**Hand-over after the visit: radio-controlled tracked mower for steep banks**

The customer makes ground-care machines and sells them through dealers to road authorities and mowing contractors. Their crews still cut motorway banks and ditches on foot with hand machines, and people slip. They want a tracked mower that an operator steers by radio from safe ground. They plan 150 a year.

What it has to do:
- Cut 800 mm wide in heavy growth, and leave clippings fine enough to stay where they fall.
- Work up, down and across banks of 55 degrees.
- Cut at any height from 30 to 130 mm, set from the transmitter.
- Travel at 7 km/h on the level.
- Weigh no more than 390 kg ready for work.
- Fit their trailer bed, 1,450 mm between the sides and 1,600 mm long. Stay under 900 mm high at any setting, to pass below guard rails and branches.
- Run on petrol from a can, with 45 minutes of full-power mowing per fill.
- Stand still on the bank when power fails. Stop tracks and knives if the radio link is lost. If the engine quits, still drive 200 m off the bank.

It works in rain, dust and wet grass, and hits stones. Stones must not fly out; it has to pass a thrown-object test and carry the CE mark. Crews change knives in the field with hand tools.

The customer welds, machines, paints and assembles in-house. Around them are the usual foundries, moulders, forges, gear cutters, sheet and tube shops, electronics assemblers, and dealers in engines, hydraulics and electric drives.

---

## What a 55 degree bank asks

My mass estimate, still to be weighed, is 433 kg, so I size for that and not for the 390 kg asked.

- **Climb:** 4,248 N × sin 55° = 3,480 N, plus 12% rolling resistance on the 2,437 N normal load, makes 3,772 N. Over two sprockets of 95.5 mm pitch radius that is 180 N m each.
- **Tipping sideways:** on hard ground the mower stands on its track spikes, whose outer edge is 609 mm from the middle, so the centre of mass must stay below 609 / tan 55° = 426 mm.
- **Knives:** I take 80 N m in heavy growth. At 2,250 rpm that is 18.8 kW, so I choose a 20 kW petrol V-twin.

## Fitting an 800 mm cut into a short machine

| Choice | Taken | Alternative | Why it loses |
|---|---|---|---|
| Cutter's place | between the tracks | ahead of them | 1,293 mm of track plus an 840 mm deck is 2,133 mm; the bed has 1,600 |
| Rotor drive | belt, 1.6:1 down | straight on the crankshaft | 3,600 rpm gives 151 m/s at the tips; the belt gives 94 |
| Cutting height | deck, engine and hood rise together | deck rises alone | 65 mm either way over 300 mm between shafts tilts the belt 12 degrees |
| Track drive | electric, with a battery | hydrostatic | it cannot drive off the bank once the engine stops |
| Motor's place | lengthwise, on a worm reducer | in line with the sprocket | motor and brake are 275 mm long; the body wall is 142 mm from the chassis plate |

I also weigh a flail drum. It is shorter, but has dozens of small knives to change in the field. The rotor has two tips and one crossed knife.

The deck is 840 mm wide between chassis plates 904 mm apart. That leaves 32 mm each side for the lift arms. Tracks 180 mm wide bring the width to 1,290 mm.

## Track drives

Each 48 V motor gives 12 N m. Through 20:1 at 80% efficiency that is 192 N m, against 180 needed, up to 4.3 km/h. The peak is 256 N m, inside the reducer's 260. A skid turn on level ground with a friction coefficient of 1 asks 4,248 × 1.083 / 4 / 1.11 × 0.0955 = 99 N m per sprocket. The track ribs are 10 mm high, and a steel spike stands 6 mm out of each. Spikes that grip at the 1.43 of a 55 degree climb raise that to 99 × 1.43 = 142 N m, or 166 with rolling resistance, still within the 192. Steering on the climb itself asks 180 + 142 × cos 55° = 261 N m, which is more than motors and reducers can give.

The slope pulls back with 166 N m per sprocket, or 8.3 N m at the motor before worm friction helps. The spring-applied brake holds 24 N m.

The sprocket overhangs its chassis plate by 95 mm, so two ribs brace the plate. A horizontal web joins plate and track frame into one beam for skid turns. The front idler slides 35 mm in slots to tension the track.

## Lifting the whole body

Two rock shafts with four equal 160 mm arms keep the body level, and tie rods keep the shafts in step. The cut runs from 20 to 150 mm. The body is about 255 kg, so each of two actuators sees 2,500 × 160 / 180 / 2 = 1,110 N, about 1,200 with friction. They cut off at 3,000 N. Their screws are self-locking, and the stroke used is 146 of 150 mm.

Only the front bushes locate the body sideways. The rear ones float, so that side thrust does not bend the walls behind the deck.

## Knives and stones

The tips swing on shouldered bolts and fold back when they strike. Each pulls about 0.39 kg × 0.333 m × (235.6 rad/s)² = 7.2 kN. The spindle runs in two 6206 bearings above a labyrinth, and a 6 mm doubler under the deck carries its housing.

Skirts reach 10 mm below the knives. In front, 37 chain strands reach 37 mm below them. Swung inward, a strand reaches 194 mm from its rod; the knives pass 206 mm away.

## Pieces, at 150 machines a year

Cutting and bending sheet needs no dedicated tools, so most pieces are sheet. Only the wheels, the spindle pulley and the tank repay a pattern or mould.

| Pieces | Material | Process | What it asks of the shape |
|---|---|---|---|
| Chassis plates 8 mm, ribs, webs and levers 6 mm, arms 12 mm | S355 | laser | flat outlines; half laps locate ribs and webs |
| Cross tubes, frame stubs | S355 tube 60 × 40 × 3 | sawn | square ends, drain hole |
| Track frames, deck, skirts, walls, engine mount, 2 mm hood panels | S235 | laser, bent | straight bends |
| Apron, 3 mm | S355 | laser, bent | as above |
| Cage rails 32 mm; bars 22 and 28 mm | S235 tube | bent or sawn, coped | one 64 mm bend radius |
| Idlers, road rollers, spindle pulley | cast iron | sand-cast, turned | 2° draft, fillets |
| Axles, sprocket hubs, knife carrier, crank pulley | C45 | turned | |
| Rock shafts | C45 | sawn, cross-drilled, ground | one diameter throughout |
| Spindle | 42CrMo4 | turned, milled | |
| Spindle housing, dust caps | aluminium 6061-T6 | turned | |
| Sprockets, knives | wear steel 450 HB | laser; tips and crossed knife bent and ground | 13 mm bend radius at the lift wings |
| Fuel tank | HDPE | rotationally moulded | 4 mm wall, rounded edges |

Bought complete: engine, blade clutch with brake, alternator, batteries, reducers, motors, drivers, actuators, spiked tracks, belts, radio receiver and lamps.

## Power, stops and cables

The alternator gives 4 kW. Two motors at full power draw 142 A × 48 V = 6.8 kW, and the 30 Ah pack covers the rest for about 26 minutes from 85% charge, or 18 if the last quarter is held back. Driving 200 m at 4.3 km/h takes 167 s, or 0.32 kWh of the pack's 1.44.

The receiver's stop relay and the stop button are in series. Either one drops tracks, lift, clutch and ignition without the processor, and the brakes close.

Motor cables cross from body to chassis in loops that allow the 130 mm of lift. The driver leads have service loops, so the front panel comes 150 mm off before it is unplugged.

The tank breathes at two opposite corners, so one is in air when the mower faces straight up, down or across a bank. The pick-up hose is weighted and follows the fuel.

## Building it and reaching it later

1. Weld and paint chassis, body and cage.
2. Fit wheels, gearmotors, sprockets and tracks.
3. Fit rock shafts, spindle, engine, belts and actuators to the body.
4. Add knives, batteries, tank and electrics, then apron and curtain.
5. Pin the body to the chassis. The rear pins sit in slots and are tightened last.
6. Fit cage, panels and lamps.

For service, a round hatch under the clutch gives access to the crankshaft bolt and lets both belts out, the alternator's once the clutch's torque pin and lead are loose. The knives unbolt under the deck.

## Check against the brief

| Target | Verdict |
|---|---|
| 800 mm cut in heavy growth | width met within 1 mm, the tips sweep 799; power **missed**, as the knives get only 62 of 80 N m while the alternator is fully loaded |
| Fine clippings | to be tested |
| 55 degrees: drive torque | to be tested straight uphill; 192 N m against 180 leaves 7% for the weight that the changes below add; **missed** when steering on the climb, 261 N m against a peak of 256, until motors and reducers are stronger |
| 55 degrees: stability | **missed** while braking, until the tracks are longer; to be tested at rest, with tipping estimated at 57° backward, highest cut, full tank; for work across the bank, the height of the centre of mass is still to be worked out against the 426 mm |
| 55 degrees: grip | to be tested; climbing needs a coefficient of tan 55° = 1.43, and at the 1 I take for skid turns plain ribs slide from 45°, so each of the 72 spikes on the ground must add (3,480 − 2,437) / 72 = 14.5 N |
| Cut 30 to 130 mm | met, 20 to 150 on hard ground, or 14 to 144 where the spikes sink in; setting it by radio, through the lift relays, to be tested |
| 7 km/h | met, 8 km/h at 222 rpm, where 3 kW at 80% efficiency give each sprocket 103 N m against 24 of rolling resistance |
| 390 kg | **missed**, about 433 kg estimated; can the customer accept up to 433 × 192 / 180 = 462 kg, where the rated torque of the drives as drawn runs out? |
| 1,450 × 1,600 mm bed | met as drawn, 1,290 × 1,427; the longer tracks may reach at most 205 mm further back |
| Under 900 mm high | met, 792 at the highest cut, standing on the spikes |
| 45 minutes per fill | to be tested; 20 kW × 0.35 kg/kWh / 0.75 kg/l is 9.3 l/h, so 10 litres last about 64 minutes |
| Holding without power | brakes met, 24 N m against 8.3; grip of the tracks to be tested, as above; **missed** if a track is thrown, until the front idlers have recoil springs |
| 200 m without engine | to be tested; it needs nearly a quarter of the pack's charge, which long climbs could use up; so the control board reads the charge over the pack's CAN port, as the voltage barely shows it, and at a quarter left slows the tracks to what the alternator feeds, but only while the engine runs |
| Stop on lost radio | to be tested |
| Thrown objects, CE mark, weather | to be tested; the CE mark also needs a risk assessment and a technical file |
| Knives changed with hand tools | to be tested; all are bolted, but at most 150 mm is free below them |

Weak spots I accept, except where I name a change:
- Raising engine and hood with the deck lifts the centre of mass. It leaves only 2 degrees before tipping at the highest cut. Braking can use those up: the rear idlers must move back on longer tracks, by a length still to be worked out, which costs turning torque and sprocket wrap. The spring brakes can pull 2 × 24 × 20 / 0.0955 = 10,050 N, over twice the weight, so the control board also has a tilt sensor and keeps descents to a crawl, at a speed still to be found by braking tests.
- At full output the alternator takes about 4.7 kW from the engine. With 5% lost in the blade belt, the knives then get (20 − 4.7) kW × 0.95 / 235.6 rad/s = 62 N m, not 80. The engine must give 18.8 / 0.95 + 4.7 = 24.5 kW; it will weigh more, and 10 litres then last about 52 minutes.
- The track wraps the sprocket by 86 degrees, about 2.4 teeth, and has no recoil spring to yield to a trapped stone. A track thrown on a bank no longer brakes, so the front idlers need preloaded recoil springs; their preload, their travel and a fork that lets the axle slide are still to be worked out.
- The engine supplier must confirm lubrication and carburettor at 55 degrees, nose up, nose down and on either side. If he can't, the engine must change to one with a dry sump and fuel injection. The oil pressure switch only protects the engine by stopping it.
- The cage carries the hood and is not a rated roll-over structure.

The model that follows doesn't have the longer tracks, the recoil springs, the stronger track drives or the stronger engine yet. All four hold up its release, the engine also because its weight shifts the tipping point. So do the tests of grip, slow descents and charge reserve, the engine supplier's answer on 55 degrees, and the customer's answer on the mass.

design.py (build123d, millimetres) builds the pieces and their assembly, and ends with product, the parts list, where each made piece names the folder of its shop programs. Its other words: bodies: what moves as one, the first standing still; joins: how the copies of a body hold; joints: a tree, each at 0 in the pose drawn; flexible: thin and springy; stops: copies that meet at the end of a range; loops: pins that close a linkage; couples: gears, screws, belts and cables; cables: drawn only; order: each copy with the way it comes from, and how far; show: about six seconds of the product at work; yearly: how many are made in a year; spec: the ratings, loads, sizes and flows of such a product; drives: what moves each axis; unit: two parts of one bought reducer or screw. Part 1 of 5:

FILE: design.py
"""Radio-controlled tracked slope mower: 800 mm cut, petrol V-twin, two electric worm drives.

The chassis carries the tracks. Deck, engine and hood rise and fall as one body on two rock shafts.
The nose points to -y; left is -x.
"""
import math

from build123d import *


SIDES = (-1, 1)
UP, DOWN, AHEAD, BACK = (0, 0, 1), (0, 0, -1), (0, -1, 0), (0, 1, 0)
FROM_BASE = (Align.CENTER, Align.CENTER, Align.MIN)

# ---------------------------------------------------------------- standard parts
HEX = {5: (8, 3.5, 4.7), 6: (10, 4, 5.2), 8: (13, 5.3, 6.8), 10: (16, 6.4, 8.4), 12: (18, 7.5, 10.8), 16: (24, 10, 14.8)}  # across flats, head, nut
BUTTON = {3: (5.7, 1.65, 2), 4: (7.6, 2.2, 2.5), 5: (9.5, 2.75, 3), 6: (10.5, 3.3, 4), 8: (14, 4.4, 5)}  # head, height, socket
CLINCH = {5: (8.7, 2, 6.4), 6: (11, 4, 8.7)}  # body, height, shank and its hole
CLEAR = {3: 3.4, 4: 4.5, 5: 5.5, 6: 6.6, 8: 9, 10: 11, 12: 13}
PITCH = {3: 0.5, 4: 0.7, 5: 0.8, 6: 1, 8: 1.25, 10: 1.5, 12: 1.75, 16: 2}
B6204, B6206 = (20, 47, 14), (30, 62, 16)  # bore, outside, width
SEAT_FIT = 0.01  # bearing seats are k5 and M7
HOUSING_FIT = 0.02  # N7 in aluminium, which grows away from the ring when warm; the bearings have C3 play
SLIP_FIT = 0.03  # keyed hubs
KEY_W, KEY_H, KEY_SUNK, KEY_HUB = 8, 7, 4, 3.3  # DIN 6885
WASHER_D, WASHER_T = 45, 5
LOCK_WASHER, REDUCER_WASHER, SLOT_WASHER = (13, 19.5, 2), (10.7, 16.6, 2), (8.4, 16, 1.6)  # bore, outside, thickness
PIN_WASHER, FOOT_WASHER = (13, 24, 2.5), (8.4, 21, 4)  # ISO 7089 and DIN 7349

# ---------------------------------------------------------------- tracks
TRACK_X, TRACK_WIDTH, TRACK_PITCH, TRACK_LINKS = 555, 180, 60, 48  # rubber track 180 x 60 x 48
CARCASS, RIB, GROOVE, SPIKE = 14, 10, 28, 6
HORN, HORN_GAP, HORN_WIDTH, TOOTH_HOLE = 20, 44, 16, (20, 30)
IDLER_D, ROLLER_D, FRONT_IDLER_Y, REAR_IDLER_Y = 150, 120, -507.5, 575
TREAD_Z = CARCASS + RIB + SPIKE
IDLER_Z, ROLLER_Z = TREAD_Z + IDLER_D / 2, TREAD_Z + ROLLER_D / 2
ROLLER_YS = [FRONT_IDLER_Y + (REAR_IDLER_Y - FRONT_IDLER_Y) * k / 4 for k in (1, 2, 3)]
AXLES = [(FRONT_IDLER_Y, IDLER_Z), (REAR_IDLER_Y, IDLER_Z), *((y, ROLLER_Z) for y in ROLLER_YS)]
WHEEL_HUB_D, WHEEL_HUB, WHEEL_BORE, WHEEL_RIM, WHEEL_RIM_T, WHEEL_WEB, DRAFT = 64, 78, 41, 40, 8, 10, 2
AXLE_COLLAR, AXLE_THREAD, CAP_D, CAP_BOSS = 25, 26, 60, 27
SPROCKET_Y, SPROCKET_Z, TEETH, SPROCKET_T, TOOTH = 490, 330, 10, 15, 18
SPROCKET_R = TEETH * TRACK_PITCH / (2 * math.pi) - CARCASS / 2
SPROCKET_SPIGOT, SPROCKET_PCD, SPROCKET_BOLTS = 46, 82, 5
HUB_D, HUB_FLANGE, HUB_FLANGE_T, HUB_REACH, OUTPUT_D, OUTPUT_KEY = 52, 104, 12, 45, 28, 40

# ---------------------------------------------------------------- chassis
CHANNEL_INSIDE, CHANNEL_T, CHANNEL_TOP, CHANNEL_LOW, FORK_R = 100, 4, 160, 68, 34
CHEEK = CHANNEL_INSIDE / 2 + CHANNEL_T
SLACKEN, TIGHTEN = 25, 10  # the front idler's travel in its slots
BLOCK_BAR, BLOCK_L, LUG_L, LUG_GAP, TENSION_BOLT = (30, 25), 40, 20, 26, 70
PLATE_X, PLATE_T, PLATE_LOW, PLATE_FRONT, PLATE_REAR = 452, 8, 96, -290, 695
BOX_TUBE, STUB_YS, STUB_Z, CROSS_YS, CROSS_Z = (60, 40, 3), (-180, 118, 360), 121, (554, 650), 150
STUB_L = TRACK_X - CHEEK - PLATE_X - PLATE_T
RIB_T, RIB_YS, RIB_TOP, RIB_TIP = 6, (SPROCKET_Y - 64, SPROCKET_Y + 64), 350, 15
FRAME_WEB_YS, FRAME_WEB_Z, HALF_LAP = (400, 585, 635), 126, RIB_T + 0.4  # the web ends on the fork, then on the plate

# ---------------------------------------------------------------- gearmotors
WORM_RATIO, WORM_CENTRES, WORM_WHEEL_R, REDUCER_W, REDUCER_R, REDUCER_ROOM = 20, 75, 58, 104, 80, 66
FLANGE_D, FLANGE_T, FLANGE_SPIGOT, FLANGE_PCD = 150, 16, 95, 125
REDUCER_X = PLATE_X - FLANGE_T - REDUCER_W / 2
SHOULDER = TRACK_X - HUB_REACH - REDUCER_X  # from the reducer's middle to the shaft's shoulder
MOTOR_FACE, MOTOR_D, MOTOR_L, BRAKE_L, MOTOR_FLANGE_T, MOTOR_HOLES = 100, 110, 230, 45, 12, (88, 88)
INPUT_D, INPUT_L, INPUT_KEY = 14, 34, (20, 5, 5)  # the motor's shaft in the hollow worm
WORM_Z = SPROCKET_Z + WORM_CENTRES

# ---------------------------------------------------------------- lift
CUT_HEIGHT, CUT_LOWEST, CUT_HIGHEST = 80, 20, 150
ROCK_SHAFTS = [(-400, 215), (330, 150)]
ROCK_D, ROCK_PLAY, ARM, ARM_T, LEVER, LEVER_T, LEVER_X, TIE_PIN, TIE_T, TIE_W = 30, 0.06, 160, 12, 180, 6, 275, (-20, 90), 10, 30
ROCK_HUB_D, ROCK_HUB_L, SPRING_PIN_D, BOSS_D, BOSS_L, END_PLAY = 50, 24, 10, 50, 28, 0.8
ROCK_BUSH, ARM_BUSH = (30, 34, 26, 42), (16, 18, 12, 24)  # bore, outside, length, flange
ARM_PIN_L, TIE_PIN_D, TIE_PIN_L, EYE_PIN_L = 16, 12, 16, 30
ARM_PIN_THREAD, ARM_PIN_SLOT, TIE_EYE, CLEVIS_GAP = 27, (5, 12.4), 12.2, 8.2
TIE_SPACER = (12.2, 24, 5)  # keeps the tie rod off the actuator's post
TIE_X = LEVER_X - LEVER_T / 2 - (TIE_SPACER[2] + TIE_PIN_L) / 2
ARM_X = PLATE_X - PIN_WASHER[2] - END_PLAY - (ARM_BUSH[1] - ARM_BUSH[0]) / 2 - ARM_T
BOSS_X = LEVER_X + LEVER_T / 2 + ROCK_HUB_L + END_PLAY + (ROCK_BUSH[1] - ROCK_BUSH[0]) / 2
ROCK_L = 2 * (ARM_X + ARM_T)
ROCK_PIN_XS = (LEVER_X + LEVER_T / 2 + ROCK_HUB_L / 2, ARM_X - ROCK_HUB_L / 2)
TIE_L = math.dist(*ROCK_SHAFTS)
ACTUATOR_SHUT, ACTUATOR_OUT, EYE_D = 320, 80, 10.2
ROD_EYE = (ROCK_SHAFTS[0][0], ROCK_SHAFTS[0][1] + LEVER)
REAR_EYE = (ROD_EYE[0] + ACTUATOR_SHUT + ACTUATOR_OUT, ROD_EYE[1])
LIFT_ANGLES = [math.degrees(math.asin((cut - CUT_HEIGHT) / ARM)) for cut in (CUT_LOWEST, CUT_HIGHEST)]
POST_WEB_Y, POST_WEB_Z, POST_WEB_H = 62, 305, 90

# ---------------------------------------------------------------- deck and body frame
CUT, SPINDLE_Y, CRANK_Y, ALTERNATOR_Y = 800, -140, 160, -148
DECK_Z, DECK_T, DECK_HALF, SKIRT_T, SKIRT_LOW, SKIRT_FRONT = 175, 3, 420, 4, 70, -670
DECK_UNDER, DECK_REAR = DECK_Z - DECK_T, SPINDLE_Y + DECK_HALF
DECK_CORNER = DECK_HALF * math.tan(math.radians(22.5))
FLARE_Y, FLARE = -500, 30
HATCH_HOLE, HATCH_D, HATCH_PCD = 188, 230, 212
DOUBLER, DOUBLER_T = (520, 260), 6
SEAT_Z = DECK_UNDER - DOUBLER_T
WALL_X, WALL_T, WALL_TOP, WALL_TAIL, WALL_REAR = 310, 3, 360, 250, 665
BEAM, BEAM_Z = (50, 6), 280
ENGINE_Z, MOUNT_T, MOUNT_HALF, MOUNT_FOOT, MOUNT_YS, MOUNT_FOOT_REAR = 305, 4, 215, 256, (-265, 300), 185
ENGINE_FEET, ALTERNATOR_FEET, BELT_SLOT = 200, (144, 90), 32
TRAY_Z, TRAY_T, TRAY_HALF, BATTERY_Y, BATTERY_H = 240, 3, 243, -395, 167
PACK, STARTER_BATTERY = (330, 181), (77, 181)
BATTERY_HALF = (PACK[0] + STARTER_BATTERY[0]) / 2
PACK_X, STARTER_X = PACK[0] / 2 - BATTERY_HALF, BATTERY_HALF - STARTER_BATTERY[0] / 2
SHELF_Z, SHELF_T, SHELF_XS, SHELF_YS = 460, 2, (-390, 478), (-305, 45)
STRAP_W, STRAP_T, STRAP_FOOT, TANK_STRAP_YS = 30, 2, 30, (-200, -105)
HOLD_W, HOLD_T, HOLD_FOOT, HOLD_PLAY, FOAM_T, FOAM_SQUEEZED = 40, 4, 33, 0.5, 4, 2.8  # the batteries' strap
TANK_XS, TANK_YS, TANK_TOP, TANK_KNEE, TANK_EDGE, TANK_R, TANK_WALL = (120, 440), (-280, 20), 600, 290, 540, 20, 4
TANK_GROOVE, FILLER_D, OUTLET_D = 4, 44, 14
FILLER_AT, FILLER_BOSS_D, NECK_D, NECK_H, VENT_AT = (365, -38, 606), 72, 48, 18, (165, -245)
BUSH_WALL, BUSH_GAP, BUSH_END = 3.1, 2.5, 8  # rubber, free and between spigot and hole

# ---------------------------------------------------------------- blade drive
CRANK_D, CRANK_L, CRANK_KEY, CRANK_SHOULDER = 28.575, 109, 6.35, 8  # 1 1/8 in shaft, 1/4 in key
B_BELT, A_BELT, BELT_ANGLE = (17, 11, 4.2), (12.7, 10, 2.8), 38  # BX and XPA: width, height, pitch line under the top
BLADE_RIBS, BELT_BAND = (-9.5, 9.5), 2.5  # two ribs at the 19 mm of ISO 4183, under one band
BLADE_BELT_Z, ALTERNATOR_BELT_Z = 207, 284
CLUTCH_PD, SPINDLE_PD, CRANK_PD, ALTERNATOR_PD = 140, 224, 125, 100
CRANK_PULLEY_L, CRANK_PULLEY_RIM, CRANK_PULLEY_HUB = 29, 20, 48
PULLEY_RIM, PULLEY_RIM_T, PULLEY_WEB, PULLEY_HUB_D, PULLEY_HUB, PULLEY_NOSE = 42, 22, 8, 64, 42, 38
PULLEY_COLLAR, PULLEY_RECESS = 9, 47  # round the end washer
TENSIONER, TENSION_ROLLER, TENSION_ROLLER_D, TENSION_ROLLER_W = (125, -62), (92, 35), 125, 46
CLUTCH_TOP, CLUTCH_LOW, TORQUE_PIN = ENGINE_Z - CRANK_SHOULDER - CRANK_PULLEY_L, 192, (-150, CRANK_Y)
TIP_T, TIP_PLAY, BAR_T, BAR_W, CROSS_T, TIP_PIVOT, TIP_PIN, TIP_W, CROSS_R, KNIFE_BEVEL, WING = 5, 0.5, 8, 80, 5, 270, 22, 76, 280, 30, 35
TIP_SHANK, TIP_BOLT_L = 16, 30
BAR_Z = CUT_HEIGHT + TIP_T + TIP_PLAY
CARRIER_Z = BAR_Z + BAR_T + CROSS_T
CARRIER_D, CARRIER_T, CARRIER_SPIGOT, CARRIER_STEP, CARRIER_HUB, KNIFE_PCD = 120, 12, 50, 68, 38, 90
UPPER_BEARING_Z, LOWER_BEARING_Z = BLADE_BELT_Z - PULLEY_HUB / 2 - B6206[2], CARRIER_Z + 20
HOUSING_D, HOUSING_FLANGE, HOUSING_FLANGE_T, HOUSING_PCD, HOUSING_BORE, LABYRINTH = 80, 138, 16, 114, 55, 5
SPINDLE_COLLAR, SPINDLE_THREAD, SPINDLE_KEY = 36, 28, 25
SPINDLE_ENDS = (BAR_Z + 1.5, BLADE_BELT_Z + PULLEY_HUB / 2 - 1.5)
SPINDLE_KEY_ZS = ((BAR_Z + LOWER_BEARING_Z) / 2, BLADE_BELT_Z)

# ---------------------------------------------------------------- apron and chain curtain
APRON_Y, APRON_Z, APRON_SLOPE, APRON_L, APRON_T = -715, 270, 35, 153, 3
APRON_HALF, APRON_TOP_HALF, LIP_Z, LEDGE, EAR_X = 462, 350, 228, 62, 494
LEDGE_Z = APRON_Z + APRON_L * math.sin(math.radians(APRON_SLOPE))
ROD_Y, ROD_Z, ROD_D, ROD_HOLE, ROD_THREAD, HANGER_T = -695, 237, 8, 8.5, 30, 4
CHAIN_D, CHAIN_P, CHAIN_W, CHAIN_LINKS, STRANDS, STRAND_PITCH = 6, 24, 22, 8, 37, 24  # DIN 5685-A 6 x 24
STRAND_XS = [(k - STRANDS // 2) * STRAND_PITCH for k in range(STRANDS)]
HANGER_XS = [side * strands * STRAND_PITCH for side in SIDES for strands in (3.5, 10.5, STRANDS / 2)]
SPACER_D, SPACER_WALL, SPACER_PLAY = 12, 1.5, 0.5
LONG_SPACER, SHORT_SPACER = STRAND_PITCH - CHAIN_D - SPACER_PLAY, (STRAND_PITCH - CHAIN_D - HANGER_T) / 2 - SPACER_PLAY
LONG_SPACER_XS = [x + STRAND_PITCH / 2 for x in STRAND_XS[:-1] if x + STRAND_PITCH / 2 not in HANGER_XS]
SHORT_SPACER_XS = [x + way * (HANGER_T + SPACER_PLAY + SHORT_SPACER) / 2 for x in HANGER_XS for way in SIDES if abs(x + way * STRAND_PITCH / 2) <= STRAND_XS[-1]]

# ---------------------------------------------------------------- hood
PANEL_Y, PANEL_Z, PANEL_LEAN, PANEL_L, PANEL_HALF, PANEL_FOLD, SKIN = -590, 360, 38, 356, 174, 15, 2
LOW_SLOT = (168, 17)
VENTS = [((158, 246), (65, 216), (58, 173), (150, 204)),  # corners: outward from the fold, up the panel
         ((145, 169), (50, 138), (45, 111), (138, 141)),
         ((124, 106), (39, 79), (38, 60), (118, 86))]
PLATE_SCREWS, STAY_SCREWS, WING_SCREW, TAB_SCREW = ((110, 190), (155, 178), (155, 254)), ((77, 70), (141, 48)), (103, 56), (133, 320)
WING_TAB_SCREW, WING_GAP = (172, 232), 1.5
RAIL_D, RAIL_WALL, RAIL_BEND, RAIL_SUNK = 32, 2, 64, 10
RAIL_KNEE, RAIL_ELBOW, SHOULDER_X, SHOULDER_Z = (171, 10), (306, 262), 555, 598
RAIL_TAIL, RAIL_DROP_Z, LEG_Y = (478, 540, 560), 440, 620
FOOT_T, FOOT_W, FOOT_REACH, FOOT_H, FOOT_OFF, FOOT_BOLT, FOOT_ZS = 4, 80, 48, 50, 28, (27, 33), (228, 284)
FOOT_HOLE, SHIM_T = 13, 2
BROW_X, ROOF_Y, ROOF_Z, ROOF_FALL = 185, -120, 672, 1.2
TOP_RAIL_X = WALL_X - WALL_T - FOOT_OFF
BARS = [(22, 0.25, 0.36), (22, 0.45, 0.54), (22, 0.65, 0.72), (28, 0.86, 0.9)]  # tube, place along the top rail, along the side rail
REAR_BAR_D, REAR_BAR_Y, REAR_BAR_KNEE = 28, 430, 352
BOW, BOW_YS, COVER_SCREW_X, COVER_LIP, COVER_FLANGE = (40, 6), (-85, 440), 235, 9, 32
INTAKE_D, LID_HALF, LID_YS, LID_GAP, LID_RAMP = 250, 185, (-20, 310), 10, 14
RAMP_SLOT = (90, 8)
GRILLE_SLOT, GRILLE_PITCH, GRILLE_COUNT, COLLAR_H, INTAKE_FOAM = (80, 8), (86, 12), (3, 20), 35, 25
SIDE_YS, SIDE_LOW, SIDE_STEP, SIDE_TOP = (58, 575), 335, 395, 630
TAIL_Y = WALL_REAR + BEAM[1]
STAY_T, DRIVER_PLATE, DRIVER_PLATE_T, DRIVER_PLATE_S, STANDOFF = 6, (340, 144), 3, 236, 10
DRIVER, DRIVER_X, DRIVER_S, DRIVER_HOLES = (120, 104, 46), 68, 255, (104, 88)
DRIVER_PLUG, PLUG_LEADS = (84, 84, 26), {"signal": 34, "plus": 21, "minus": 8, "motor": -12, "Hall": -32}
LAMP, LAMP_PLACE, LAMP_Z, LAMP_LUG_T, LAMP_ARM = (84, 58, 40), 0.64, 628, 5, 8
BEACON_D, BEACON_H, BEACON_X, BEACON_Y, BEACON_HOLE = 84, 45, 266, 520, 22
STOP_AT, TAILPIPE = (-150, 605), (120, 415)

# ---------------------------------------------------------------- electrics
BOX, BOX_AT, BOX_WALL, BOX_LID, BOX_BOSS, GLAND_ZS = (250, 190, 100), (-240, -183), 3, 15, 8, (18, 46)
BOARD, BOARD_T, BOARD_AT, BOARD_HOLES = (110, 140), 1.6, (45, -5), (98, 128)  # from the middle of the box
RELAYS, RELAYS_X = (76, 110, 55), -77
PLUG_XS = (-103, -77, -51)
SIDE_TERMINALS = {"left driver": -42, "right driver": -10, "contactor": 22, "charge": 54}
REAR_TERMINALS = {"receiver": -26, "stop": 0, "isolator": 26}
INNER_TERMINALS = {"supply": -40, "signals": -19, "coils": 12}
CLUTCH_LEAD, ACTUATOR_LEAD, ACTUATOR_GLAND, GROMMET_HOLE = (-175, 62), 16, 41, 20
CLIP_AT, CLIP_D, CLIP_REACH, CLIP_T = (-130, 430), 30, 27, 2
PACK_STUDS, STARTER_STUDS, STUD_Y, STUD_H = (-40, 0, 40), (147, 183), -340, 10  # minus, plus, minus; minus, plus
TERMINAL_BLOCK, TERMINAL_TAB = (56, 22, 20), 2
CONTACTOR_AT, FUSE_AT, ISOLATOR_AT, RECEIVER_AT = (40, -235), (20, -82), (-255, 8), (-366, 8)
FUSE_BLOCK = (124, 56, 44)


# ================================================================ helpers
def sin(degrees):
    return math.sin(math.radians(degrees))


def cos(degrees):
    return math.cos(math.radians(degrees))


def tan(degrees):
    return math.tan(math.radians(degrees))


def at(point, way=UP, x=None):
    """A place whose z points the given way."""
    return Location(Plane(origin=point, x_dir=x, z_dir=way))


def across(side, x, y, z, toward=BACK):
    """A place on one side of the machine, whose z points outward."""
    return at((side * x, y, z), (side, 0, 0), toward)


def behind(place, grip):
    """Where the nut of a screw sits."""
    return place * Pos(0, 0, -grip) * Rot(180, 0, 0)


def grid(width, depth):
    return [(i * width / 2, j * depth / 2) for i in SIDES for j in SIDES]


def ring_of(diameter, count, start=0):
    return [(diameter / 2 * cos(start + 360 * k / count), diameter / 2 * sin(start + 360 * k / count)) for k in range(count)]


def symmetric(*half):
    return [*half, *((-c[0], *c[1:]) for c in reversed(half))]


def polygon(corners):
    """A face through the corners; (x, y, r) is a rounded one."""
    face = Face(Wire.make_polygon([c[:2] for c in corners]))
    for x, y, *radius in corners:
        if radius:
            face = face.fillet_2d(radius[0], [min(face.vertices(), key=lambda v: math.hypot(v.X - x, v.Y - y))])
    return face if face.normal_at().Z > 0 else -face


def loop(wheels, offset=0):
    """The taut line round wheels (x, y, r), listed anticlockwise; one with a negative r presses on its back."""
    wheels = [(Vector(x, y), r + offset) for x, y, r in wheels]
    pairs = list(zip(wheels, wheels[1:] + wheels[:1]))
    leaves = [math.degrees(math.atan2((b - a).Y, (b - a).X) - math.acos((r - q) / (b - a).length)) for (a, r), (b, q) in pairs]
    edges = []
    for ((a, r), (b, q)), meets, leave in zip(pairs, leaves[-1:] + leaves, leaves):
        wrap = (leave - meets) % 360 - 360 * (r < 0)
        arc = [a + Vector(cos(t), sin(t)) * r for t in (meets, meets + wrap / 2, leave)]
        edges += [Edge.make_three_point_arc(*arc), Edge.make_line(arc[2], b + Vector(cos(leave), sin(leave)) * q)]
    return Wire(edges)


def turned(profile, mode=Mode.ADD):
    """Revolves a profile of (r, z) about z."""
    revolve(Plane.XZ * polygon(profile), Axis.Z, mode=mode)


def holes(places, diameter, depth):
    with Locations(*places):
        Cylinder(diameter / 2, 2 * depth, mode=Mode.SUBTRACT)


def beyond(plane, start, end, angle, thickness, radius=None):
    """Axis of a bend on the edge start to end of a sheet, and the plane of the flange, whose y leads away from it."""
    a, b = plane.from_local_coords(start), plane.from_local_coords(end)
    along = (b - a).normalized()
    radius = radius or thickness
    axis = Axis(a + plane.z_dir * (thickness + radius if angle > 0 else -radius), -along if angle > 0 else along)
    foot = a + along * (plane.origin - a).dot(along)
    return axis, Plane(Vector(Vertex(foot).rotate(axis, abs(angle))), -along, plane.z_dir.rotate(axis, abs(angle)))


def fold(plane, start, end, angle, thickness, radius=None):
    """Adds a bend to the sheet that lies on plane, left of the edge start to end; returns the flange's plane."""
    axis, flange = beyond(plane, start, end, angle, thickness, radius)
    a, b, up = plane.from_local_coords(start), plane.from_local_coords(end), plane.z_dir * thickness
    revolve(Face(Wire.make_polygon([a, b, b + up, a + up])), axis, abs(angle))
    return flange


def flange(plane, start, end, angle, thickness, length, corner=5, radius=None):
    """A bend with a plain flange on it."""
    leg = fold(plane, start, end, angle, thickness, radius)
    a, b = (leg.to_local_coords(plane.from_local_coords(p)).X for p in (start, end))
    extrude(leg * polygon([(a, 0), (b, 0), (b, length, corner), (a, length, corner)]), thickness, dir=leg.z_dir)
    return leg


def strap(corners, width, thickness):
    """A strip along x whose underside follows the corners (x, z), with a screw hole in each foot."""
    runs = [Vector(b) - Vector(a) for a, b in zip(corners, corners[1:])]
    turns = [math.degrees(math.atan2(a.cross(b).Z, a.dot(b))) for a, b in zip(runs, runs[1:])]
    cuts = [0, *(thickness * (2 if t > 0 else 1) * tan(abs(t) / 2) for t in turns), 0]
    plane = Plane((corners[0][0], 0, corners[0][1]), AHEAD, UP)
    for k, run in enumerate(runs):
        length = run.length - cuts[k] - cuts[k + 1]
        extrude(plane * polygon(symmetric((width / 2, 0), (width / 2, length))), thickness, dir=plane.z_dir)
        if k < len(turns):
            plane = fold(plane, (width / 2, length), (-width / 2, length), turns[k], thickness)
    holes([(x, 0, corners[0][1]) for x in strap_screws(corners)], CLEAR[6], 2 * thickness)


def strap_screws(corners):
    return corners[0][0] + 11, corners[-1][0] - 11


def bent_tube(corners, diameter, wall, radius):
    points = [Vector(c) for c in corners]
    edges, tip = [], points[0]
    for a, b, c in zip(points, points[1:], points[2:]):
        into, out = (b - a).normalized(), (c - b).normalized()
        cut = radius * tan(into.get_angle(out) / 2)
        edges += [Edge.make_line(tip, b - into * cut), Edge.make_tangent_arc(b - into * cut, into, b + out * cut)]
        tip = b + out * cut
    start = Plane(points[0], z_dir=points[1] - points[0])
    section = Face(Wire.make_circle(diameter / 2, start), [Wire.make_circle(diameter / 2 - wall, start)] if wall else None)
    sweep(section, Wire([*edges, Edge.make_line(tip, points[-1])]))


def keyway(bore, width=KEY_W, depth=KEY_HUB):
    """Broached through a hub, toward +x."""
    Box(bore / 2 + depth, width, 1000, align=(Align.MIN, Align.CENTER, Align.CENTER), mode=Mode.SUBTRACT)


def key_seat(diameter, z, length, width=KEY_W, sunk=KEY_SUNK):
    """Milled into a shaft, toward +x."""
    plane = Plane((diameter / 2 - sunk, 0, z), UP, (1, 0, 0))
    with BuildSketch(plane) as slot:
        SlotOverall(length, width)
    extrude(slot.sketch, 2 * sunk, mode=Mode.SUBTRACT)


def key_place(diameter, z, sunk=KEY_SUNK):
    return at((diameter / 2 - sunk, 0, z), (1, 0, 0), UP)


def between(a, b, share):
    return a + (b - a) * share


# ================================================================ layout
TRACK_WHEELS = [(SPROCKET_Y, SPROCKET_Z, SPROCKET_R), (FRONT_IDLER_Y, IDLER_Z, IDLER_D / 2), (REAR_IDLER_Y, IDLER_Z, IDLER_D / 2)]
WRAP = loop(TRACK_WHEELS, CARCASS / 2).edges()[0]
TOOTH_WAY = Plane.YZ.from_local_coords((WRAP @ 0.5 - WRAP.arc_center).normalized())  # the tooth that is deepest in mesh

APRON = Plane((0, APRON_Y, APRON_Z), (1, 0, 0), (0, -sin(APRON_SLOPE), cos(APRON_SLOPE)))  # outer faces
PANEL = Plane((0, PANEL_Y, PANEL_Z), (1, 0, 0), (0, -cos(PANEL_LEAN), sin(PANEL_LEAN)))
WING_EDGES = {side: ((side * PANEL_HALF, 2), (side * PANEL_HALF, PANEL_L))[::side] for side in SIDES}
WINGS = {side: beyond(PANEL.offset(-SKIN), *WING_EDGES[side], -PANEL_FOLD, SKIN)[1].offset(SKIN) for side in SIDES}
WING_RISE = sin(PANEL_FOLD) * tan(PANEL_LEAN)  # keeps a wing's lower edge level
DRIVER_FACE = PANEL.offset(-SKIN - STANDOFF)


def on_wing(out, up, deep=0, side=1):
    return WINGS[side].from_local_coords((-side * up, out, -deep))


# Centre lines of the cage, right half
BROW_SUNK, BROW_UP = 15.3, 9
BROW = PANEL.from_local_coords((BROW_X, PANEL_L + BROW_UP, -BROW_SUNK))
CROWN = Vector(TOP_RAIL_X, ROOF_Y, ROOF_Z)
NAPE = Vector(TOP_RAIL_X, LEG_Y, ROOF_Z - (LEG_Y - ROOF_Y) * tan(ROOF_FALL))
KNEE, ELBOW = on_wing(*RAIL_KNEE, RAIL_SUNK), on_wing(*RAIL_ELBOW, RAIL_SUNK)
BAR_NORMAL = (CROWN - BROW).cross(ELBOW - BROW).normalized()  # the shoulder bars lie in one plane
CORNER = Vector(SHOULDER_X, ELBOW.Y - BAR_NORMAL.dot(Vector(SHOULDER_X, ELBOW.Y, SHOULDER_Z) - ELBOW) / BAR_NORMAL.Y, SHOULDER_Z)
TAIL = Vector(RAIL_TAIL)
SIDE_RAIL = [Vector(KNEE.X, KNEE.Y, FOOT_ZS[0]), KNEE, ELBOW, CORNER, TAIL,
             Vector(WALL_X + FOOT_OFF, LEG_Y, RAIL_DROP_Z), Vector(WALL_X + FOOT_OFF, LEG_Y, FOOT_ZS[1])]
TOP_RAIL = symmetric(*(tuple(p) for p in (Vector(TOP_RAIL_X, LEG_Y, FOOT_ZS[1]), NAPE, CROWN, BROW)))
REAR_BAR_START = between(CROWN, NAPE, (REAR_BAR_Y - ROOF_Y) / (LEG_Y - ROOF_Y))
REAR_BAR_BEND = Vector(REAR_BAR_KNEE, REAR_BAR_Y, REAR_BAR_START.Z)
REAR_BAR = [REAR_BAR_START, REAR_BAR_BEND, CORNER + (REAR_BAR_BEND - CORNER).project_to_line(TAIL - CORNER)]  # square to both rails
REAR_BAR_COPES = [(REAR_BAR[0], (NAPE - CROWN).normalized()), (REAR_BAR[2], (TAIL - CORNER).normalized())]

BROW_RISE = math.degrees(math.atan2(CROWN.Z - BROW.Z, CROWN.Y - BROW.Y))
ROOF = Plane((0, ROOF_Y, ROOF_Z), (1, 0, 0), (0, sin(ROOF_FALL), cos(ROOF_FALL))).offset(RAIL_D / 2)  # the cover's underside
BOW_L = 2 * (TOP_RAIL_X - math.sqrt((RAIL_D / 2) ** 2 - (RAIL_D / 2 - BOW[1]) ** 2))


def mirrored(point, side):
    return Vector(side * point.X, point.Y, point.Z)


def on_roof(x, y, above=0):
    return Location(ROOF) * Pos(x, y - ROOF_Y, above)


def bar_place(number, side=1):
    """Along z from the top rail to the side rail, with both copes in the xz plane."""
    _, inner, outer = BARS[number]
    start, end = between(BROW, CROWN, inner), between(ELBOW, CORNER, outer)
    return at(mirrored(start, side), mirrored(end - start, side), mirrored(BAR_NORMAL.cross(end - start), side))


def bar_copes(number):
    """Middle and direction of the two rails, in the bar's own frame."""
    _, inner, outer = BARS[number]
    frame = Plane(bar_place(number))
    rails = ((between(BROW, CROWN, inner), CROWN - BROW), (between(ELBOW, CORNER, outer), CORNER - ELBOW))
    return [(frame.to_local_coords(p), frame.to_local_coords(frame.origin + way.normalized())) for p, way in rails]


LAMP_FOOT = between(ELBOW, CORNER, LAMP_PLACE)
LAMP_RUN = Vector((CORNER - ELBOW).X, (CORNER - ELBOW).Y).normalized()
LAMP_CLIMB, LAMP_YAW = LAMP_RUN.get_angle(CORNER - ELBOW), LAMP_RUN.get_angle(Vector(BACK))
LAMP_LUGS = [at(mirrored(Vector(LAMP_FOOT.X, LAMP_FOOT.Y, LAMP_Z), side), mirrored(LAMP_RUN, side).cross(Vector(UP)), mirrored(LAMP_RUN, side)) for side in SIDES]
LAMP_STUD = at((-LAMP[0] / 2 - LAMP_ARM, 0, 0), (cos(LAMP_YAW), 0, sin(LAMP_YAW)), (0, 1, 0))  # in the lamp's frame
LAMP_SEATS = [lug * Rot(90 - 90 * side, 0, 0) * Pos(0, 0, LAMP_LUG_T / 2) * Rot(0, 0, 90) for side, lug in zip(SIDES, LAMP_LUGS)]
LAMPS = [seat * LAMP_STUD.inverse() for seat in LAMP_SEATS]


def tank_outline(inset=0):
    slope = math.degrees(math.atan2(TANK_TOP - TANK_EDGE, TANK_XS[1] - TANK_KNEE))
    left, right, low, top = TANK_XS[0] + inset, TANK_XS[1] - inset, SHELF_Z + inset, TANK_TOP - inset
    return [(left, low), (left, top), (TANK_KNEE - inset * tan(slope / 2), top), (right, TANK_EDGE - inset * tan(45 - slope / 2)), (right, low)]


TANK_STRAP = [(TANK_XS[0] - STRAP_FOOT, SHELF_Z), (TANK_XS[0] + TANK_GROOVE, SHELF_Z), *tank_outline(TANK_GROOVE)[1:4],
              (TANK_XS[1] - TANK_GROOVE, SHELF_Z), (TANK_XS[1] + STRAP_FOOT, SHELF_Z)]
HOLD_X, HOLD_Z = BATTERY_HALF + HOLD_PLAY, TRAY_Z + BATTERY_H + FOAM_SQUEEZED
BATTERY_STRAP = symmetric((-HOLD_X - HOLD_FOOT, TRAY_Z), (-HOLD_X, TRAY_Z), (-HOLD_X, HOLD_Z))
FILLER, VENT = at(FILLER_AT), at((*VENT_AT, TANK_TOP), UP, BACK)
OUTLET = at((250, TANK_YS[1], SHELF_Z + 35), BACK)

# Places of the wheels and drives
WHEELS = [across(side, TRACK_X, y, z) for side in SIDES for y, z in AXLES]
WHEEL_ENDS = [wheel * Rot(turn, 0, 0) for wheel in WHEELS for turn in (0, 180)]
FORK_ENDS = [end for k, end in enumerate(WHEEL_ENDS) if k % 10 < 2]
SPROCKETS = [across(side, TRACK_X, SPROCKET_Y, SPROCKET_Z, TOOTH_WAY) for side in SIDES]
REDUCERS = [across(side, REDUCER_X, SPROCKET_Y, SPROCKET_Z) for side in SIDES]
OUTPUTS = [across(side, REDUCER_X, SPROCKET_Y, SPROCKET_Z, TOOTH_WAY) for side in SIDES]
WORMS = [at((side * REDUCER_X, SPROCKET_Y, WORM_Z), AHEAD, (1, 0, 0)) for side in SIDES]
MOTORS = [worm * Pos(0, 0, MOTOR_FACE) for worm in WORMS]
ROCKS = [(side, y, z) for y, z in ROCK_SHAFTS for side in SIDES]
# The front bushes locate the body sideways. The rear ones float, flange outward, so that no thrust bends the walls behind the deck
BOSS_MOUTHS = [*(across(-side, -BOSS_X, y, z) for side, y, z in ROCKS[:2]), *(across(side, WALL_X - WALL_T + BOSS_L, y, z) for side, y, z in ROCKS[2:])]
ACTUATORS = [at((side * LEVER_X, *REAR_EYE), AHEAD, UP) for side in SIDES]
SPINDLE, CRANK, ALTERNATOR = Pos(0, SPINDLE_Y), Pos(0, CRANK_Y, ENGINE_Z), Pos(0, ALTERNATOR_Y, ENGINE_Z)
TIPS = [SPINDLE * Rot(0, 0, turn) * Pos(TIP_PIVOT, 0, CUT_HEIGHT) for turn in (0, 180)]
BLADE_WHEELS = [(0, CRANK_Y, CLUTCH_PD / 2), (0, SPINDLE_Y, SPINDLE_PD / 2), (*TENSION_ROLLER, -TENSION_ROLLER_D / 2 - B_BELT[2] - BELT_BAND)]
ALTERNATOR_WHEELS = [(0, CRANK_Y, CRANK_PD / 2), (0, ALTERNATOR_Y, ALTERNATOR_PD / 2)]
FEET = [*(at((side * (WALL_X + SHIM_T), KNEE.Y, FOOT_ZS[0]), UP, (side, 0, 0)) for side in SIDES),
        *(at((side * (WALL_X + SHIM_T), LEG_Y, FOOT_ZS[1]), UP, (side, 0, 0)) for side in SIDES),
        *(at((side * (WALL_X - WALL_T - SHIM_T), LEG_Y, FOOT_ZS[1]), UP, (-side, 0, 0)) for side in SIDES)]
DRIVERS = [Location(DRIVER_FACE) * Pos(side * DRIVER_X, DRIVER_S) * Rot(0, 180, 0) for side in SIDES]
BEACONS = [on_roof(side * BEACON_X, BEACON_Y, SKIN) * Rot(0, 0, 90 - 90 * side) for side in SIDES]
STOP = at((STOP_AT[0], TAIL_Y + SKIN, STOP_AT[1]), BACK, (1, 0, 0))
GROMMETS = [across(side, WALL_X, REAR_EYE[0] + ACTUATOR_LEAD, REAR_EYE[1] - ACTUATOR_GLAND) for side in SIDES]
CONTROL_BOX = Pos(*BOX_AT, SHELF_Z)
BOARD_PLACE = CONTROL_BOX * Pos(*BOARD_AT, BOX_WALL + BOX_BOSS)
RELAYS_PLACE = CONTROL_BOX * Pos(RELAYS_X, 0, BOX_WALL + BOX_BOSS)
GLAND_SEATS = [*(at((x, -BOX[1] / 2, GLAND_ZS[0]), AHEAD) for x in PLUG_XS), *(at((x, -BOX[1] / 2, GLAND_ZS[1]), AHEAD) for x in PLUG_XS[::2]),
               *(at((x, BOX[1] / 2, GLAND_ZS[1]), BACK) for x in PLUG_XS),
               *(at((BOARD_AT[0] + x, BOX[1] / 2, GLAND_ZS[0]), BACK) for x in REAR_TERMINALS.values()),
               *(at((BOX[0] / 2, BOARD_AT[1] + y, GLAND_ZS[0]), (1, 0, 0)) for y in SIDE_TERMINALS.values())]

# Places of the screws: the face under each head
REDUCER_BOLTS = [across(side, PLATE_X + PLATE_T, SPROCKET_Y + y, SPROCKET_Z + z) for side in SIDES for y, z in ring_of(FLANGE_PCD, 4, 45)]
MOTOR_SCREWS = [motor * Pos(x, y, MOTOR_FLANGE_T) for motor in MOTORS for x, y in grid(*MOTOR_HOLES)]
SPROCKET_SCREWS = [place * Pos(x, y, SPROCKET_T / 2) for place in SPROCKETS for x, y in ring_of(SPROCKET_PCD, SPROCKET_BOLTS, 36)]
SHAFT_ENDS = [*(place * Pos(0, 0, SPROCKET_T / 2) for place in SPROCKETS), at((0, SPINDLE_Y, BAR_Z), DOWN), at((0, SPINDLE_Y, BLADE_BELT_Z + PULLEY_HUB / 2))]
LUG_Y = BLOCK_L / 2 + LUG_GAP + LUG_L / 2
TENSION_LINES = [end * Pos(0, 0, CHEEK + BLOCK_BAR[1] / 2) * Rot(0, 90, 0) for end in FORK_ENDS]
HOUSING_BOLTS = [SPINDLE * Pos(x, y, DECK_Z) for x, y in ring_of(HOUSING_PCD, 6)]
KNIFE_BOLTS = [at((side * KNIFE_PCD / 2, SPINDLE_Y, BAR_Z), DOWN) for side in SIDES]
DOUBLER_BOLTS = [at((side * (MOUNT_FOOT - 17), y, SEAT_Z), DOWN) for side in SIDES for y in (-235, -35)]
MOUNT_BOLTS = [at((side * (MOUNT_FOOT - 17), CRANK_Y, DECK_UNDER), DOWN) for side in SIDES]
HATCH_SCREWS = [at((x, CRANK_Y + y, DECK_UNDER - DECK_T), DOWN) for x, y in ring_of(HATCH_PCD, 4, 45)]
ENGINE_BOLTS = [at((x, CRANK_Y + y, ENGINE_Z - MOUNT_T), DOWN) for x, y in grid(ENGINE_FEET, ENGINE_FEET)]
ALTERNATOR_BOLTS = [at((x, ALTERNATOR_Y + y, ENGINE_Z - MOUNT_T), DOWN) for x, y in grid(*ALTERNATOR_FEET)]
APRON_SCREWS = [Location(APRON) * Pos(side * x, s) for x, s in ((400, 58), (332, 108)) for side in SIDES]
FOOT_BOLTS = [foot * at((FOOT_T, side * FOOT_BOLT[0], FOOT_BOLT[1]), (1, 0, 0)) for foot in FEET[:4] for side in SIDES]
SHELF_SCREWS = [at((side * (WALL_X + 22), y, SHELF_Z - SHELF_T - WALL_T), DOWN) for side in SIDES for y in (SHELF_YS[0] + 13, SHELF_YS[1] - 13)]
TANK_SCREWS = [Pos(x, y, SHELF_Z + STRAP_T) for y in TANK_STRAP_YS for x in strap_screws(TANK_STRAP)]
BATTERY_SCREWS = [Pos(x, BATTERY_Y, TRAY_Z + HOLD_T) for x in strap_screws(BATTERY_STRAP)]
TERMINAL_SCREWS = [Pos(x, STUD_Y, TRAY_Z + BATTERY_H + STUD_H + TERMINAL_TAB) for x in STARTER_STUDS]
PANEL_SCREWS = [Location(PANEL) * Pos(side * x, s) for x, s in PLATE_SCREWS for side in SIDES]
HOOD_SCREWS = [*(Location(PANEL) * Pos(side * x, s) for x, s in STAY_SCREWS for side in SIDES),
               *(at(on_wing(*WING_SCREW, side=side), WINGS[side].z_dir, Vector(UP).cross(WINGS[side].z_dir)) for side in SIDES)]
TAB_SCREWS = [Location(PANEL) * Pos(side * TAB_SCREW[0], TAB_SCREW[1]) for side in SIDES]
WING_EDGE = (on_wing(*RAIL_ELBOW) - on_wing(*RAIL_KNEE)).normalized()
WING_TAB_SCREWS = [at(on_wing(*WING_TAB_SCREW, side=side), WINGS[side].z_dir, mirrored(WING_EDGE, side) * -side) for side in SIDES]
DRIVER_SCREWS = [driver * Pos(x, y, 5) for driver in DRIVERS for x, y in grid(*DRIVER_HOLES)]
COVER_SCREWS = [on_roof(side * COVER_SCREW_X, y, SKIN) for y in BOW_YS for side in SIDES]
LID_SCREWS = [on_roof(side * (LID_HALF - 20), y, 2 * SKIN + LID_GAP) for y in (LID_YS[0] + 20, LID_YS[1] - 20) for side in SIDES]
SIDE_LOW_SCREWS = [across(side, WALL_X + SKIN, y, SIDE_LOW + 12) for side in SIDES for y in (90, 315, 563)]
SIDE_TOP_SCREWS = [across(side, WALL_X + SKIN, *tuple(on_roof(0, y, -20).position)[1:]) for side in SIDES for y in (90, 360)]
CLIP_SCREWS = [across(side, WALL_X + CLIP_T, *CLIP_AT, DOWN) for side in SIDES]
BEAM_SCREWS = [at((x, TAIL_Y + SKIN, BEAM_Z), BACK) for x in (-250, 0, 250)]
TAIL_SCREWS = [at((side * 250, TAIL_Y + SKIN, on_roof(0, TAIL_Y, -20).position.Z), BACK) for side in SIDES]
BEACON_SCREWS = [behind(beacon * Pos(-BEACON_HOLE, side * BEACON_HOLE), SKIN) for beacon in BEACONS for side in SIDES]
BOX_FEET, LID_POSTS = grid(100, 166), grid(BOX[0] - 16, BOX[1] - 16)
UNIT_FEET = {"contactor": [(0, -37), (0, 37)], "fuse": [(-52, 0), (52, 0)], "isolator": [(0, -24), (0, 24)], "receiver": [(0, -22), (0, 22)]}
UNIT_SCREWS = [at((x + u, y + v, SHELF_Z - SHELF_T), DOWN) for (x, y), feet in
               ((BOX_AT, BOX_FEET), (CONTACTOR_AT, UNIT_FEET["contactor"]), (FUSE_AT, UNIT_FEET["fuse"]),
                (ISOLATOR_AT, UNIT_FEET["isolator"]), (RECEIVER_AT, UNIT_FEET["receiver"])) for u, v in feet]


# ================================================================ chassis
def make_track_frame():
    """A channel open below."""
    half, top = CHANNEL_INSIDE / 2 - CHANNEL_T, CHANNEL_TOP - CHANNEL_T
    front, rear = FRONT_IDLER_Y + IDLER_D / 2 + SLACKEN, REAR_IDLER_Y - IDLER_D / 2
    web, bend = Plane.XY.offset(top), top - CHANNEL_T
    nose, tail = FRONT_IDLER_Y - TIGHTEN - FORK_R, REAR_IDLER_Y + FORK_R
    cheek = [(front, bend), (front - 30, IDLER_Z + FORK_R - 8), (nose, IDLER_Z + FORK_R - 8, 22), (nose, IDLER_Z - FORK_R, 22), (front, CHANNEL_LOW),
             (rear, CHANNEL_LOW), (tail, IDLER_Z - FORK_R, 22), (tail, IDLER_Z + FORK_R - 8, 22), (rear + 30, IDLER_Z + FORK_R - 8), (rear, bend)]
    with BuildPart() as frame:
        with BuildSketch(web):
            add(polygon(symmetric((half, front), (half, rear))))
        extrude(amount=CHANNEL_T)
        for side in SIDES:
            fold(web, *((side * half, front), (side * half, rear))[::side], -90, CHANNEL_T)
            with BuildSketch(Plane.YZ.offset(side * (CHEEK - CHANNEL_T / 2))):
                add(polygon(cheek))
                with Locations(*AXLES[1:]):
                    Circle(CLEAR[12] / 2, mode=Mode.SUBTRACT)
                with Locations((FRONT_IDLER_Y + (SLACKEN - TIGHTEN) / 2, IDLER_Z)):
                    SlotCenterToCenter(SLACKEN + TIGHTEN, CLEAR[12], mode=Mode.SUBTRACT)
            extrude(amount=CHANNEL_T / 2, both=True)
    return frame.part


def make_chassis_plate():
    """Carries a track frame, a gearmotor and two lift arms."""
    pin_y, pin_z = ROCK_SHAFTS[0][0] + ARM, ROCK_SHAFTS[0][1]
    waist, tower = 185, SPROCKET_Z + FLANGE_D / 2 + 5
    with BuildPart() as plate:
        with BuildSketch():
            add(polygon([(PLATE_FRONT, PLATE_LOW, 12), (PLATE_REAR, PLATE_LOW, 12), (PLATE_REAR, 225, 25), (SPROCKET_Y + 125, 225, 30),
                         (SPROCKET_Y + 70, tower, 50), (SPROCKET_Y - 70, tower, 50), (SPROCKET_Y - 170, waist, 60), (pin_y + 110, waist, 60),
                         (pin_y + 25, pin_z + 25, 25), (pin_y - 28, pin_z + 25, 25), (PLATE_FRONT, 160, 40)]))
            with Locations((SPROCKET_Y, SPROCKET_Z)):
                Circle(FLANGE_SPIGOT / 2 + 0.15, mode=Mode.SUBTRACT)
                with Locations(*ring_of(FLANGE_PCD, 4, 45)):
                    Circle(CLEAR[10] / 2, mode=Mode.SUBTRACT)
            with Locations((pin_y, pin_z)):
                Circle(12 / 2, mode=Mode.SUBTRACT)  # M12 for the front arm pin
            with Locations((ROCK_SHAFTS[1][0] + ARM, ROCK_SHAFTS[1][1])):
                SlotCenterToCenter(*ARM_PIN_SLOT, mode=Mode.SUBTRACT)  # the rear pin is tightened where its arm puts it
            with Locations(*AXLES[1:]):
                Circle(18, mode=Mode.SUBTRACT)  # a socket reaches the inner axle bolts
            with Locations((PLATE_REAR - 30, 198)):
                Circle(15, mode=Mode.SUBTRACT)  # lashing eye
            with Locations((-60, 145)):
                SlotOverall(130, 36, mode=Mode.SUBTRACT)
        extrude(amount=PLATE_T / 2, both=True)
    return plate.part


def make_tower_rib():
    """Braces a chassis plate against the track's pull on the overhung sprocket."""
    with BuildPart() as rib:
        with BuildSketch():
            add(polygon([(0, PLATE_LOW), (STUB_L, PLATE_LOW), (STUB_L, CHANNEL_TOP + 30, 30), (RIB_TIP, RIB_TOP, 10), (0, RIB_TOP)]))
            with Locations((STUB_L, FRAME_WEB_Z - RIB_T / 2)):
                Rectangle(STUB_L + 0.2, HALF_LAP, align=(Align.CENTER, Align.MIN), mode=Mode.SUBTRACT)  # the web lies on its lower flank
        extrude(amount=RIB_T / 2, both=True)
    return rib.part


def make_frame_web():
    """Makes one beam of chassis plate and track frame, which takes a skid turn's couple to the cross tubes."""
    front, fork, rear = FRAME_WEB_YS
    with BuildPart() as web:
        with BuildSketch():
            add(polygon([(0, front), (STUB_L, front), (STUB_L, fork), (4, rear), (0, rear)]))
            with Locations(*((0, y) for y in RIB_YS)):
                Rectangle(STUB_L + 0.2, HALF_LAP, mode=Mode.SUBTRACT)  # half laps with the ribs
        extrude(amount=RIB_T / 2, both=True)
    return web.part


def box_tube(length):
    width, height, wall = BOX_TUBE
    with BuildPart() as tube:
        with BuildSketch():
            RectangleRounded(width, height, 2 * wall)
            RectangleRounded(width - 2 * wall, height - 2 * wall, wall, mode=Mode.SUBTRACT)
        extrude(amount=length)
        holes([at((0, height / 2, length / 2), BACK)], 5, 2 * wall)  # vent and drain
    return tube.part


def make_cross_tube():
    return box_tube(2 * PLATE_X)


def make_frame_stub():
    return box_tube(STUB_L)


def make_tension_block():
    with BuildPart() as block:
        Box(BLOCK_L, *BLOCK_BAR, align=FROM_BASE)
        Hole(CLEAR[12] / 2)
    return block.part


def make_tension_lug():
    with BuildPart() as lug:
        Box(*BLOCK_BAR[::-1], LUG_L)
        Hole(10 / 2)  # M10
    return lug.part


# ================================================================ wheels
def spoked_profile(radius, rim, rim_depth, web, hub_radius, hub):
    """Upper half of a cast wheel from the rim's edge to the hub's end, with draft and fillets."""
    inside = radius - rim_depth
    return [(inside, rim / 2), (inside - (rim - web) / 2 * tan(DRAFT), web / 2, 4),
            (hub_radius + (hub - web) / 2 * tan(DRAFT), web / 2, 4), (hub_radius, hub / 2)]


def wheel_bore():
    """From the hub's end inward: lead-in, bearing seat and shoulder."""
    seat, end = (B6204[1] - SEAT_FIT) / 2, WHEEL_HUB / 2
    return [(seat + 0.5, end), (seat, end - 1), (seat, end - B6204[2]), (WHEEL_BORE / 2, end - B6204[2])]


def wheel_outside(diameter):
    return [(diameter / 2, WHEEL_RIM / 2 - 2), (diameter / 2 - 2, WHEEL_RIM / 2),
            *spoked_profile(diameter / 2, WHEEL_RIM, WHEEL_RIM_T, WHEEL_WEB, WHEEL_HUB_D / 2, WHEEL_HUB)]


def both_ends(half):
    return [*half, *((c[0], -c[1], *c[2:]) for c in reversed(half))]


def wheel(diameter):
    """Its rim runs between the track's guide horns, on the lands beside the sprocket holes."""
    with BuildPart() as body:
        turned(both_ends(wheel_outside(diameter) + wheel_bore()))
    return body.part

def make_idler():
    return wheel(IDLER_D)


def make_road_roller():
    return wheel(ROLLER_D)


def axle_outside():
    seat, end, collar = (B6204[0] + SEAT_FIT) / 2, CHANNEL_INSIDE / 2, WHEEL_HUB / 2 - B6204[2]
    return [(seat - 0.5, end), (seat, end - 1), (seat, collar), (AXLE_COLLAR / 2, collar)]


def make_axle():
    core, end = 10.2 / 2, CHANNEL_INSIDE / 2
    with BuildPart() as axle:
        turned(both_ends([(core, end - AXLE_THREAD), (12 / 2, end - AXLE_THREAD), (12 / 2, end), *axle_outside()]))  # M12
    return axle.part


CAP_L, CAP_BORE = (CHANNEL_INSIDE - WHEEL_HUB) / 2, B6204[0] + 0.2
CAP_OUTSIDE = [(CAP_BOSS / 2, 0), (CAP_BOSS / 2, 1.5), (CAP_D / 2 - 0.5, 1.5), (CAP_D / 2, 2), (CAP_D / 2, CAP_L)]


def make_dust_cap():
    """Clamps the inner ring, and keeps grass off the bearing's seal."""
    with BuildPart() as cap:
        turned([(CAP_BORE / 2, 0), *CAP_OUTSIDE, (CAP_BORE / 2, CAP_L)])
    return cap.part


def make_sprocket():
    tooth = polygon([(SPROCKET_R - 6, -14), (SPROCKET_R + TOOTH, -5.5, 3), (SPROCKET_R + TOOTH, 5.5, 3), (SPROCKET_R - 6, 14)])
    with BuildPart() as sprocket:
        with BuildSketch():
            Circle(SPROCKET_R)
            with PolarLocations(0, TEETH):
                add(tooth)
            Circle(SPROCKET_SPIGOT / 2 + 0.15, mode=Mode.SUBTRACT)
            with Locations(*ring_of(SPROCKET_PCD, SPROCKET_BOLTS, 36)):
                Circle(CLEAR[10] / 2, mode=Mode.SUBTRACT)
            with PolarLocations(63, SPROCKET_BOLTS):
                Circle(13, mode=Mode.SUBTRACT)  # mud falls through
        extrude(amount=SPROCKET_T / 2, both=True)
    return sprocket.part


HUB_FRONT = [(SPROCKET_SPIGOT / 2 - 1, SPROCKET_T / 2), (SPROCKET_SPIGOT / 2, SPROCKET_T / 2 - 1), (SPROCKET_SPIGOT / 2, -SPROCKET_T / 2),
             (HUB_FLANGE / 2 - 0.5, -SPROCKET_T / 2), (HUB_FLANGE / 2, -SPROCKET_T / 2 - 0.5)]
HUB_BACK = [(HUB_D / 2 - 1, -HUB_REACH), (HUB_D / 2, 1 - HUB_REACH), (HUB_D / 2, -SPROCKET_T / 2 - HUB_FLANGE_T),
            (HUB_FLANGE / 2 - 0.5, -SPROCKET_T / 2 - HUB_FLANGE_T), (HUB_FLANGE / 2, 0.5 - SPROCKET_T / 2 - HUB_FLANGE_T)]


def bore(diameter, low, high):
    """A bore's profile from its low end, where the shaft goes in."""
    return [(diameter / 2 + 0.5, low), (diameter / 2, low + 0.5), (diameter / 2, high)]


def make_sprocket_hub():
    with BuildPart() as hub:
        turned([*bore(OUTPUT_D, -HUB_REACH, SPROCKET_T / 2), *HUB_FRONT, *HUB_BACK[::-1]])
        keyway(OUTPUT_D)
        with Locations(*ring_of(SPROCKET_PCD, SPROCKET_BOLTS, 36)):
            Hole(10 / 2)  # M10
    return hub.part


def make_end_washer():
    with BuildPart() as washer:
        with BuildSketch():
            Circle(WASHER_D / 2)
            Circle(CLEAR[12] / 2, mode=Mode.SUBTRACT)
        extrude(amount=WASHER_T)
    return washer.part


# ================================================================ lift
def make_rock_shaft():
    with BuildPart() as shaft:
        Cylinder((ROCK_D - ROCK_PLAY) / 2, ROCK_L)
        holes([at((0, 0, side * x), (0, 1, 0)) for side in SIDES for x in ROCK_PIN_XS], SPRING_PIN_D, ROCK_D)
    return shaft.part


def sleeve_profile(outside, inside, length):
    return [*bore(inside, 0, length), (outside / 2, length), (outside / 2, 0.5), (outside / 2 - 0.5, 0)]


def make_rock_hub():
    with BuildPart() as hub:
        turned(sleeve_profile(ROCK_HUB_D, ROCK_D, ROCK_HUB_L))
        holes([at((0, 0, ROCK_HUB_L / 2), (0, 1, 0))], SPRING_PIN_D, ROCK_HUB_D)
    return hub.part


def make_wall_boss():
    with BuildPart() as boss:
        turned(sleeve_profile(BOSS_D, ROCK_BUSH[1], BOSS_L))
    return boss.part


def make_lift_arm():
    with BuildPart() as arm:
        with BuildSketch():
            add(Face(loop([(0, 0, 32), (ARM, 0, 22)])))
            Circle(ROCK_D / 2 + 0.2, mode=Mode.SUBTRACT)
            with Locations((ARM, 0)):
                Circle(ARM_BUSH[1] / 2, mode=Mode.SUBTRACT)
        extrude(amount=ARM_T / 2, both=True)
    return arm.part


def make_front_lever():
    """Its nose reaches back into the slot of the actuator's rod."""
    elbow = (-38, LEVER - 7, 16)
    with BuildPart() as lever:
        with BuildSketch():
            add(Face(loop([(0, 0, 32), elbow])))
            add(Face(loop([(0, LEVER, 10), (elbow[0], elbow[1] + 1, 13)])))
            Circle(ROCK_D / 2 + 0.2, mode=Mode.SUBTRACT)
            with Locations((0, LEVER)):
                Circle(EYE_D / 2, mode=Mode.SUBTRACT)
            with Locations(TIE_PIN):
                Circle(10 / 2, mode=Mode.SUBTRACT)  # M10
        extrude(amount=LEVER_T / 2, both=True)
    return lever.part


def make_rear_lever():
    with BuildPart() as lever:
        with BuildSketch():
            add(Face(loop([(0, 0, 32), (*TIE_PIN, 16)])))
            Circle(ROCK_D / 2 + 0.2, mode=Mode.SUBTRACT)
            with Locations(TIE_PIN):
                Circle(10 / 2, mode=Mode.SUBTRACT)  # M10
        extrude(amount=LEVER_T / 2, both=True)
    return lever.part


def make_tie_rod():
    with BuildPart() as rod:
        with BuildSketch():
            with Locations((TIE_L / 2, 0)):
                SlotCenterToCenter(TIE_L, TIE_W)
            with Locations((0, 0), (TIE_L, 0)):
                Circle(TIE_EYE / 2, mode=Mode.SUBTRACT)
        extrude(amount=TIE_T / 2, both=True)
    return rod.part


def make_actuator_post():
    y, z = REAR_EYE
    with BuildPart() as post:
        with BuildSketch():
            add(polygon([(y - 90, DECK_Z), (y + 130, DECK_Z), (y + 130, DECK_Z + 40, 20), (y + 85, z + 14, 25), (y - 10.5, z + 10, 9.5),
                         (y - 10.5, z - 10, 9.5), (y + 40, z - 18, 10), (y + 40, z - 95, 25), (y - 90, DECK_Z + 25, 10)]))
            with Locations(REAR_EYE):
                Circle(EYE_D / 2, mode=Mode.SUBTRACT)
        extrude(amount=LEVER_T / 2, both=True)
    return post.part


def make_post_web():
    with BuildPart() as web:
        with BuildSketch():
            Rectangle(WALL_X - WALL_T - LEVER_X - LEVER_T / 2, POST_WEB_H, align=(Align.MIN, Align.CENTER))
        extrude(amount=LEVER_T / 2, both=True)
    return web.part


# ================================================================ deck and body frame
def flare_z(y, above=0):
    """Height of the deck's raised mouth."""
    return DECK_UNDER + (FLARE_Y - y) * tan(FLARE) + above / cos(FLARE)
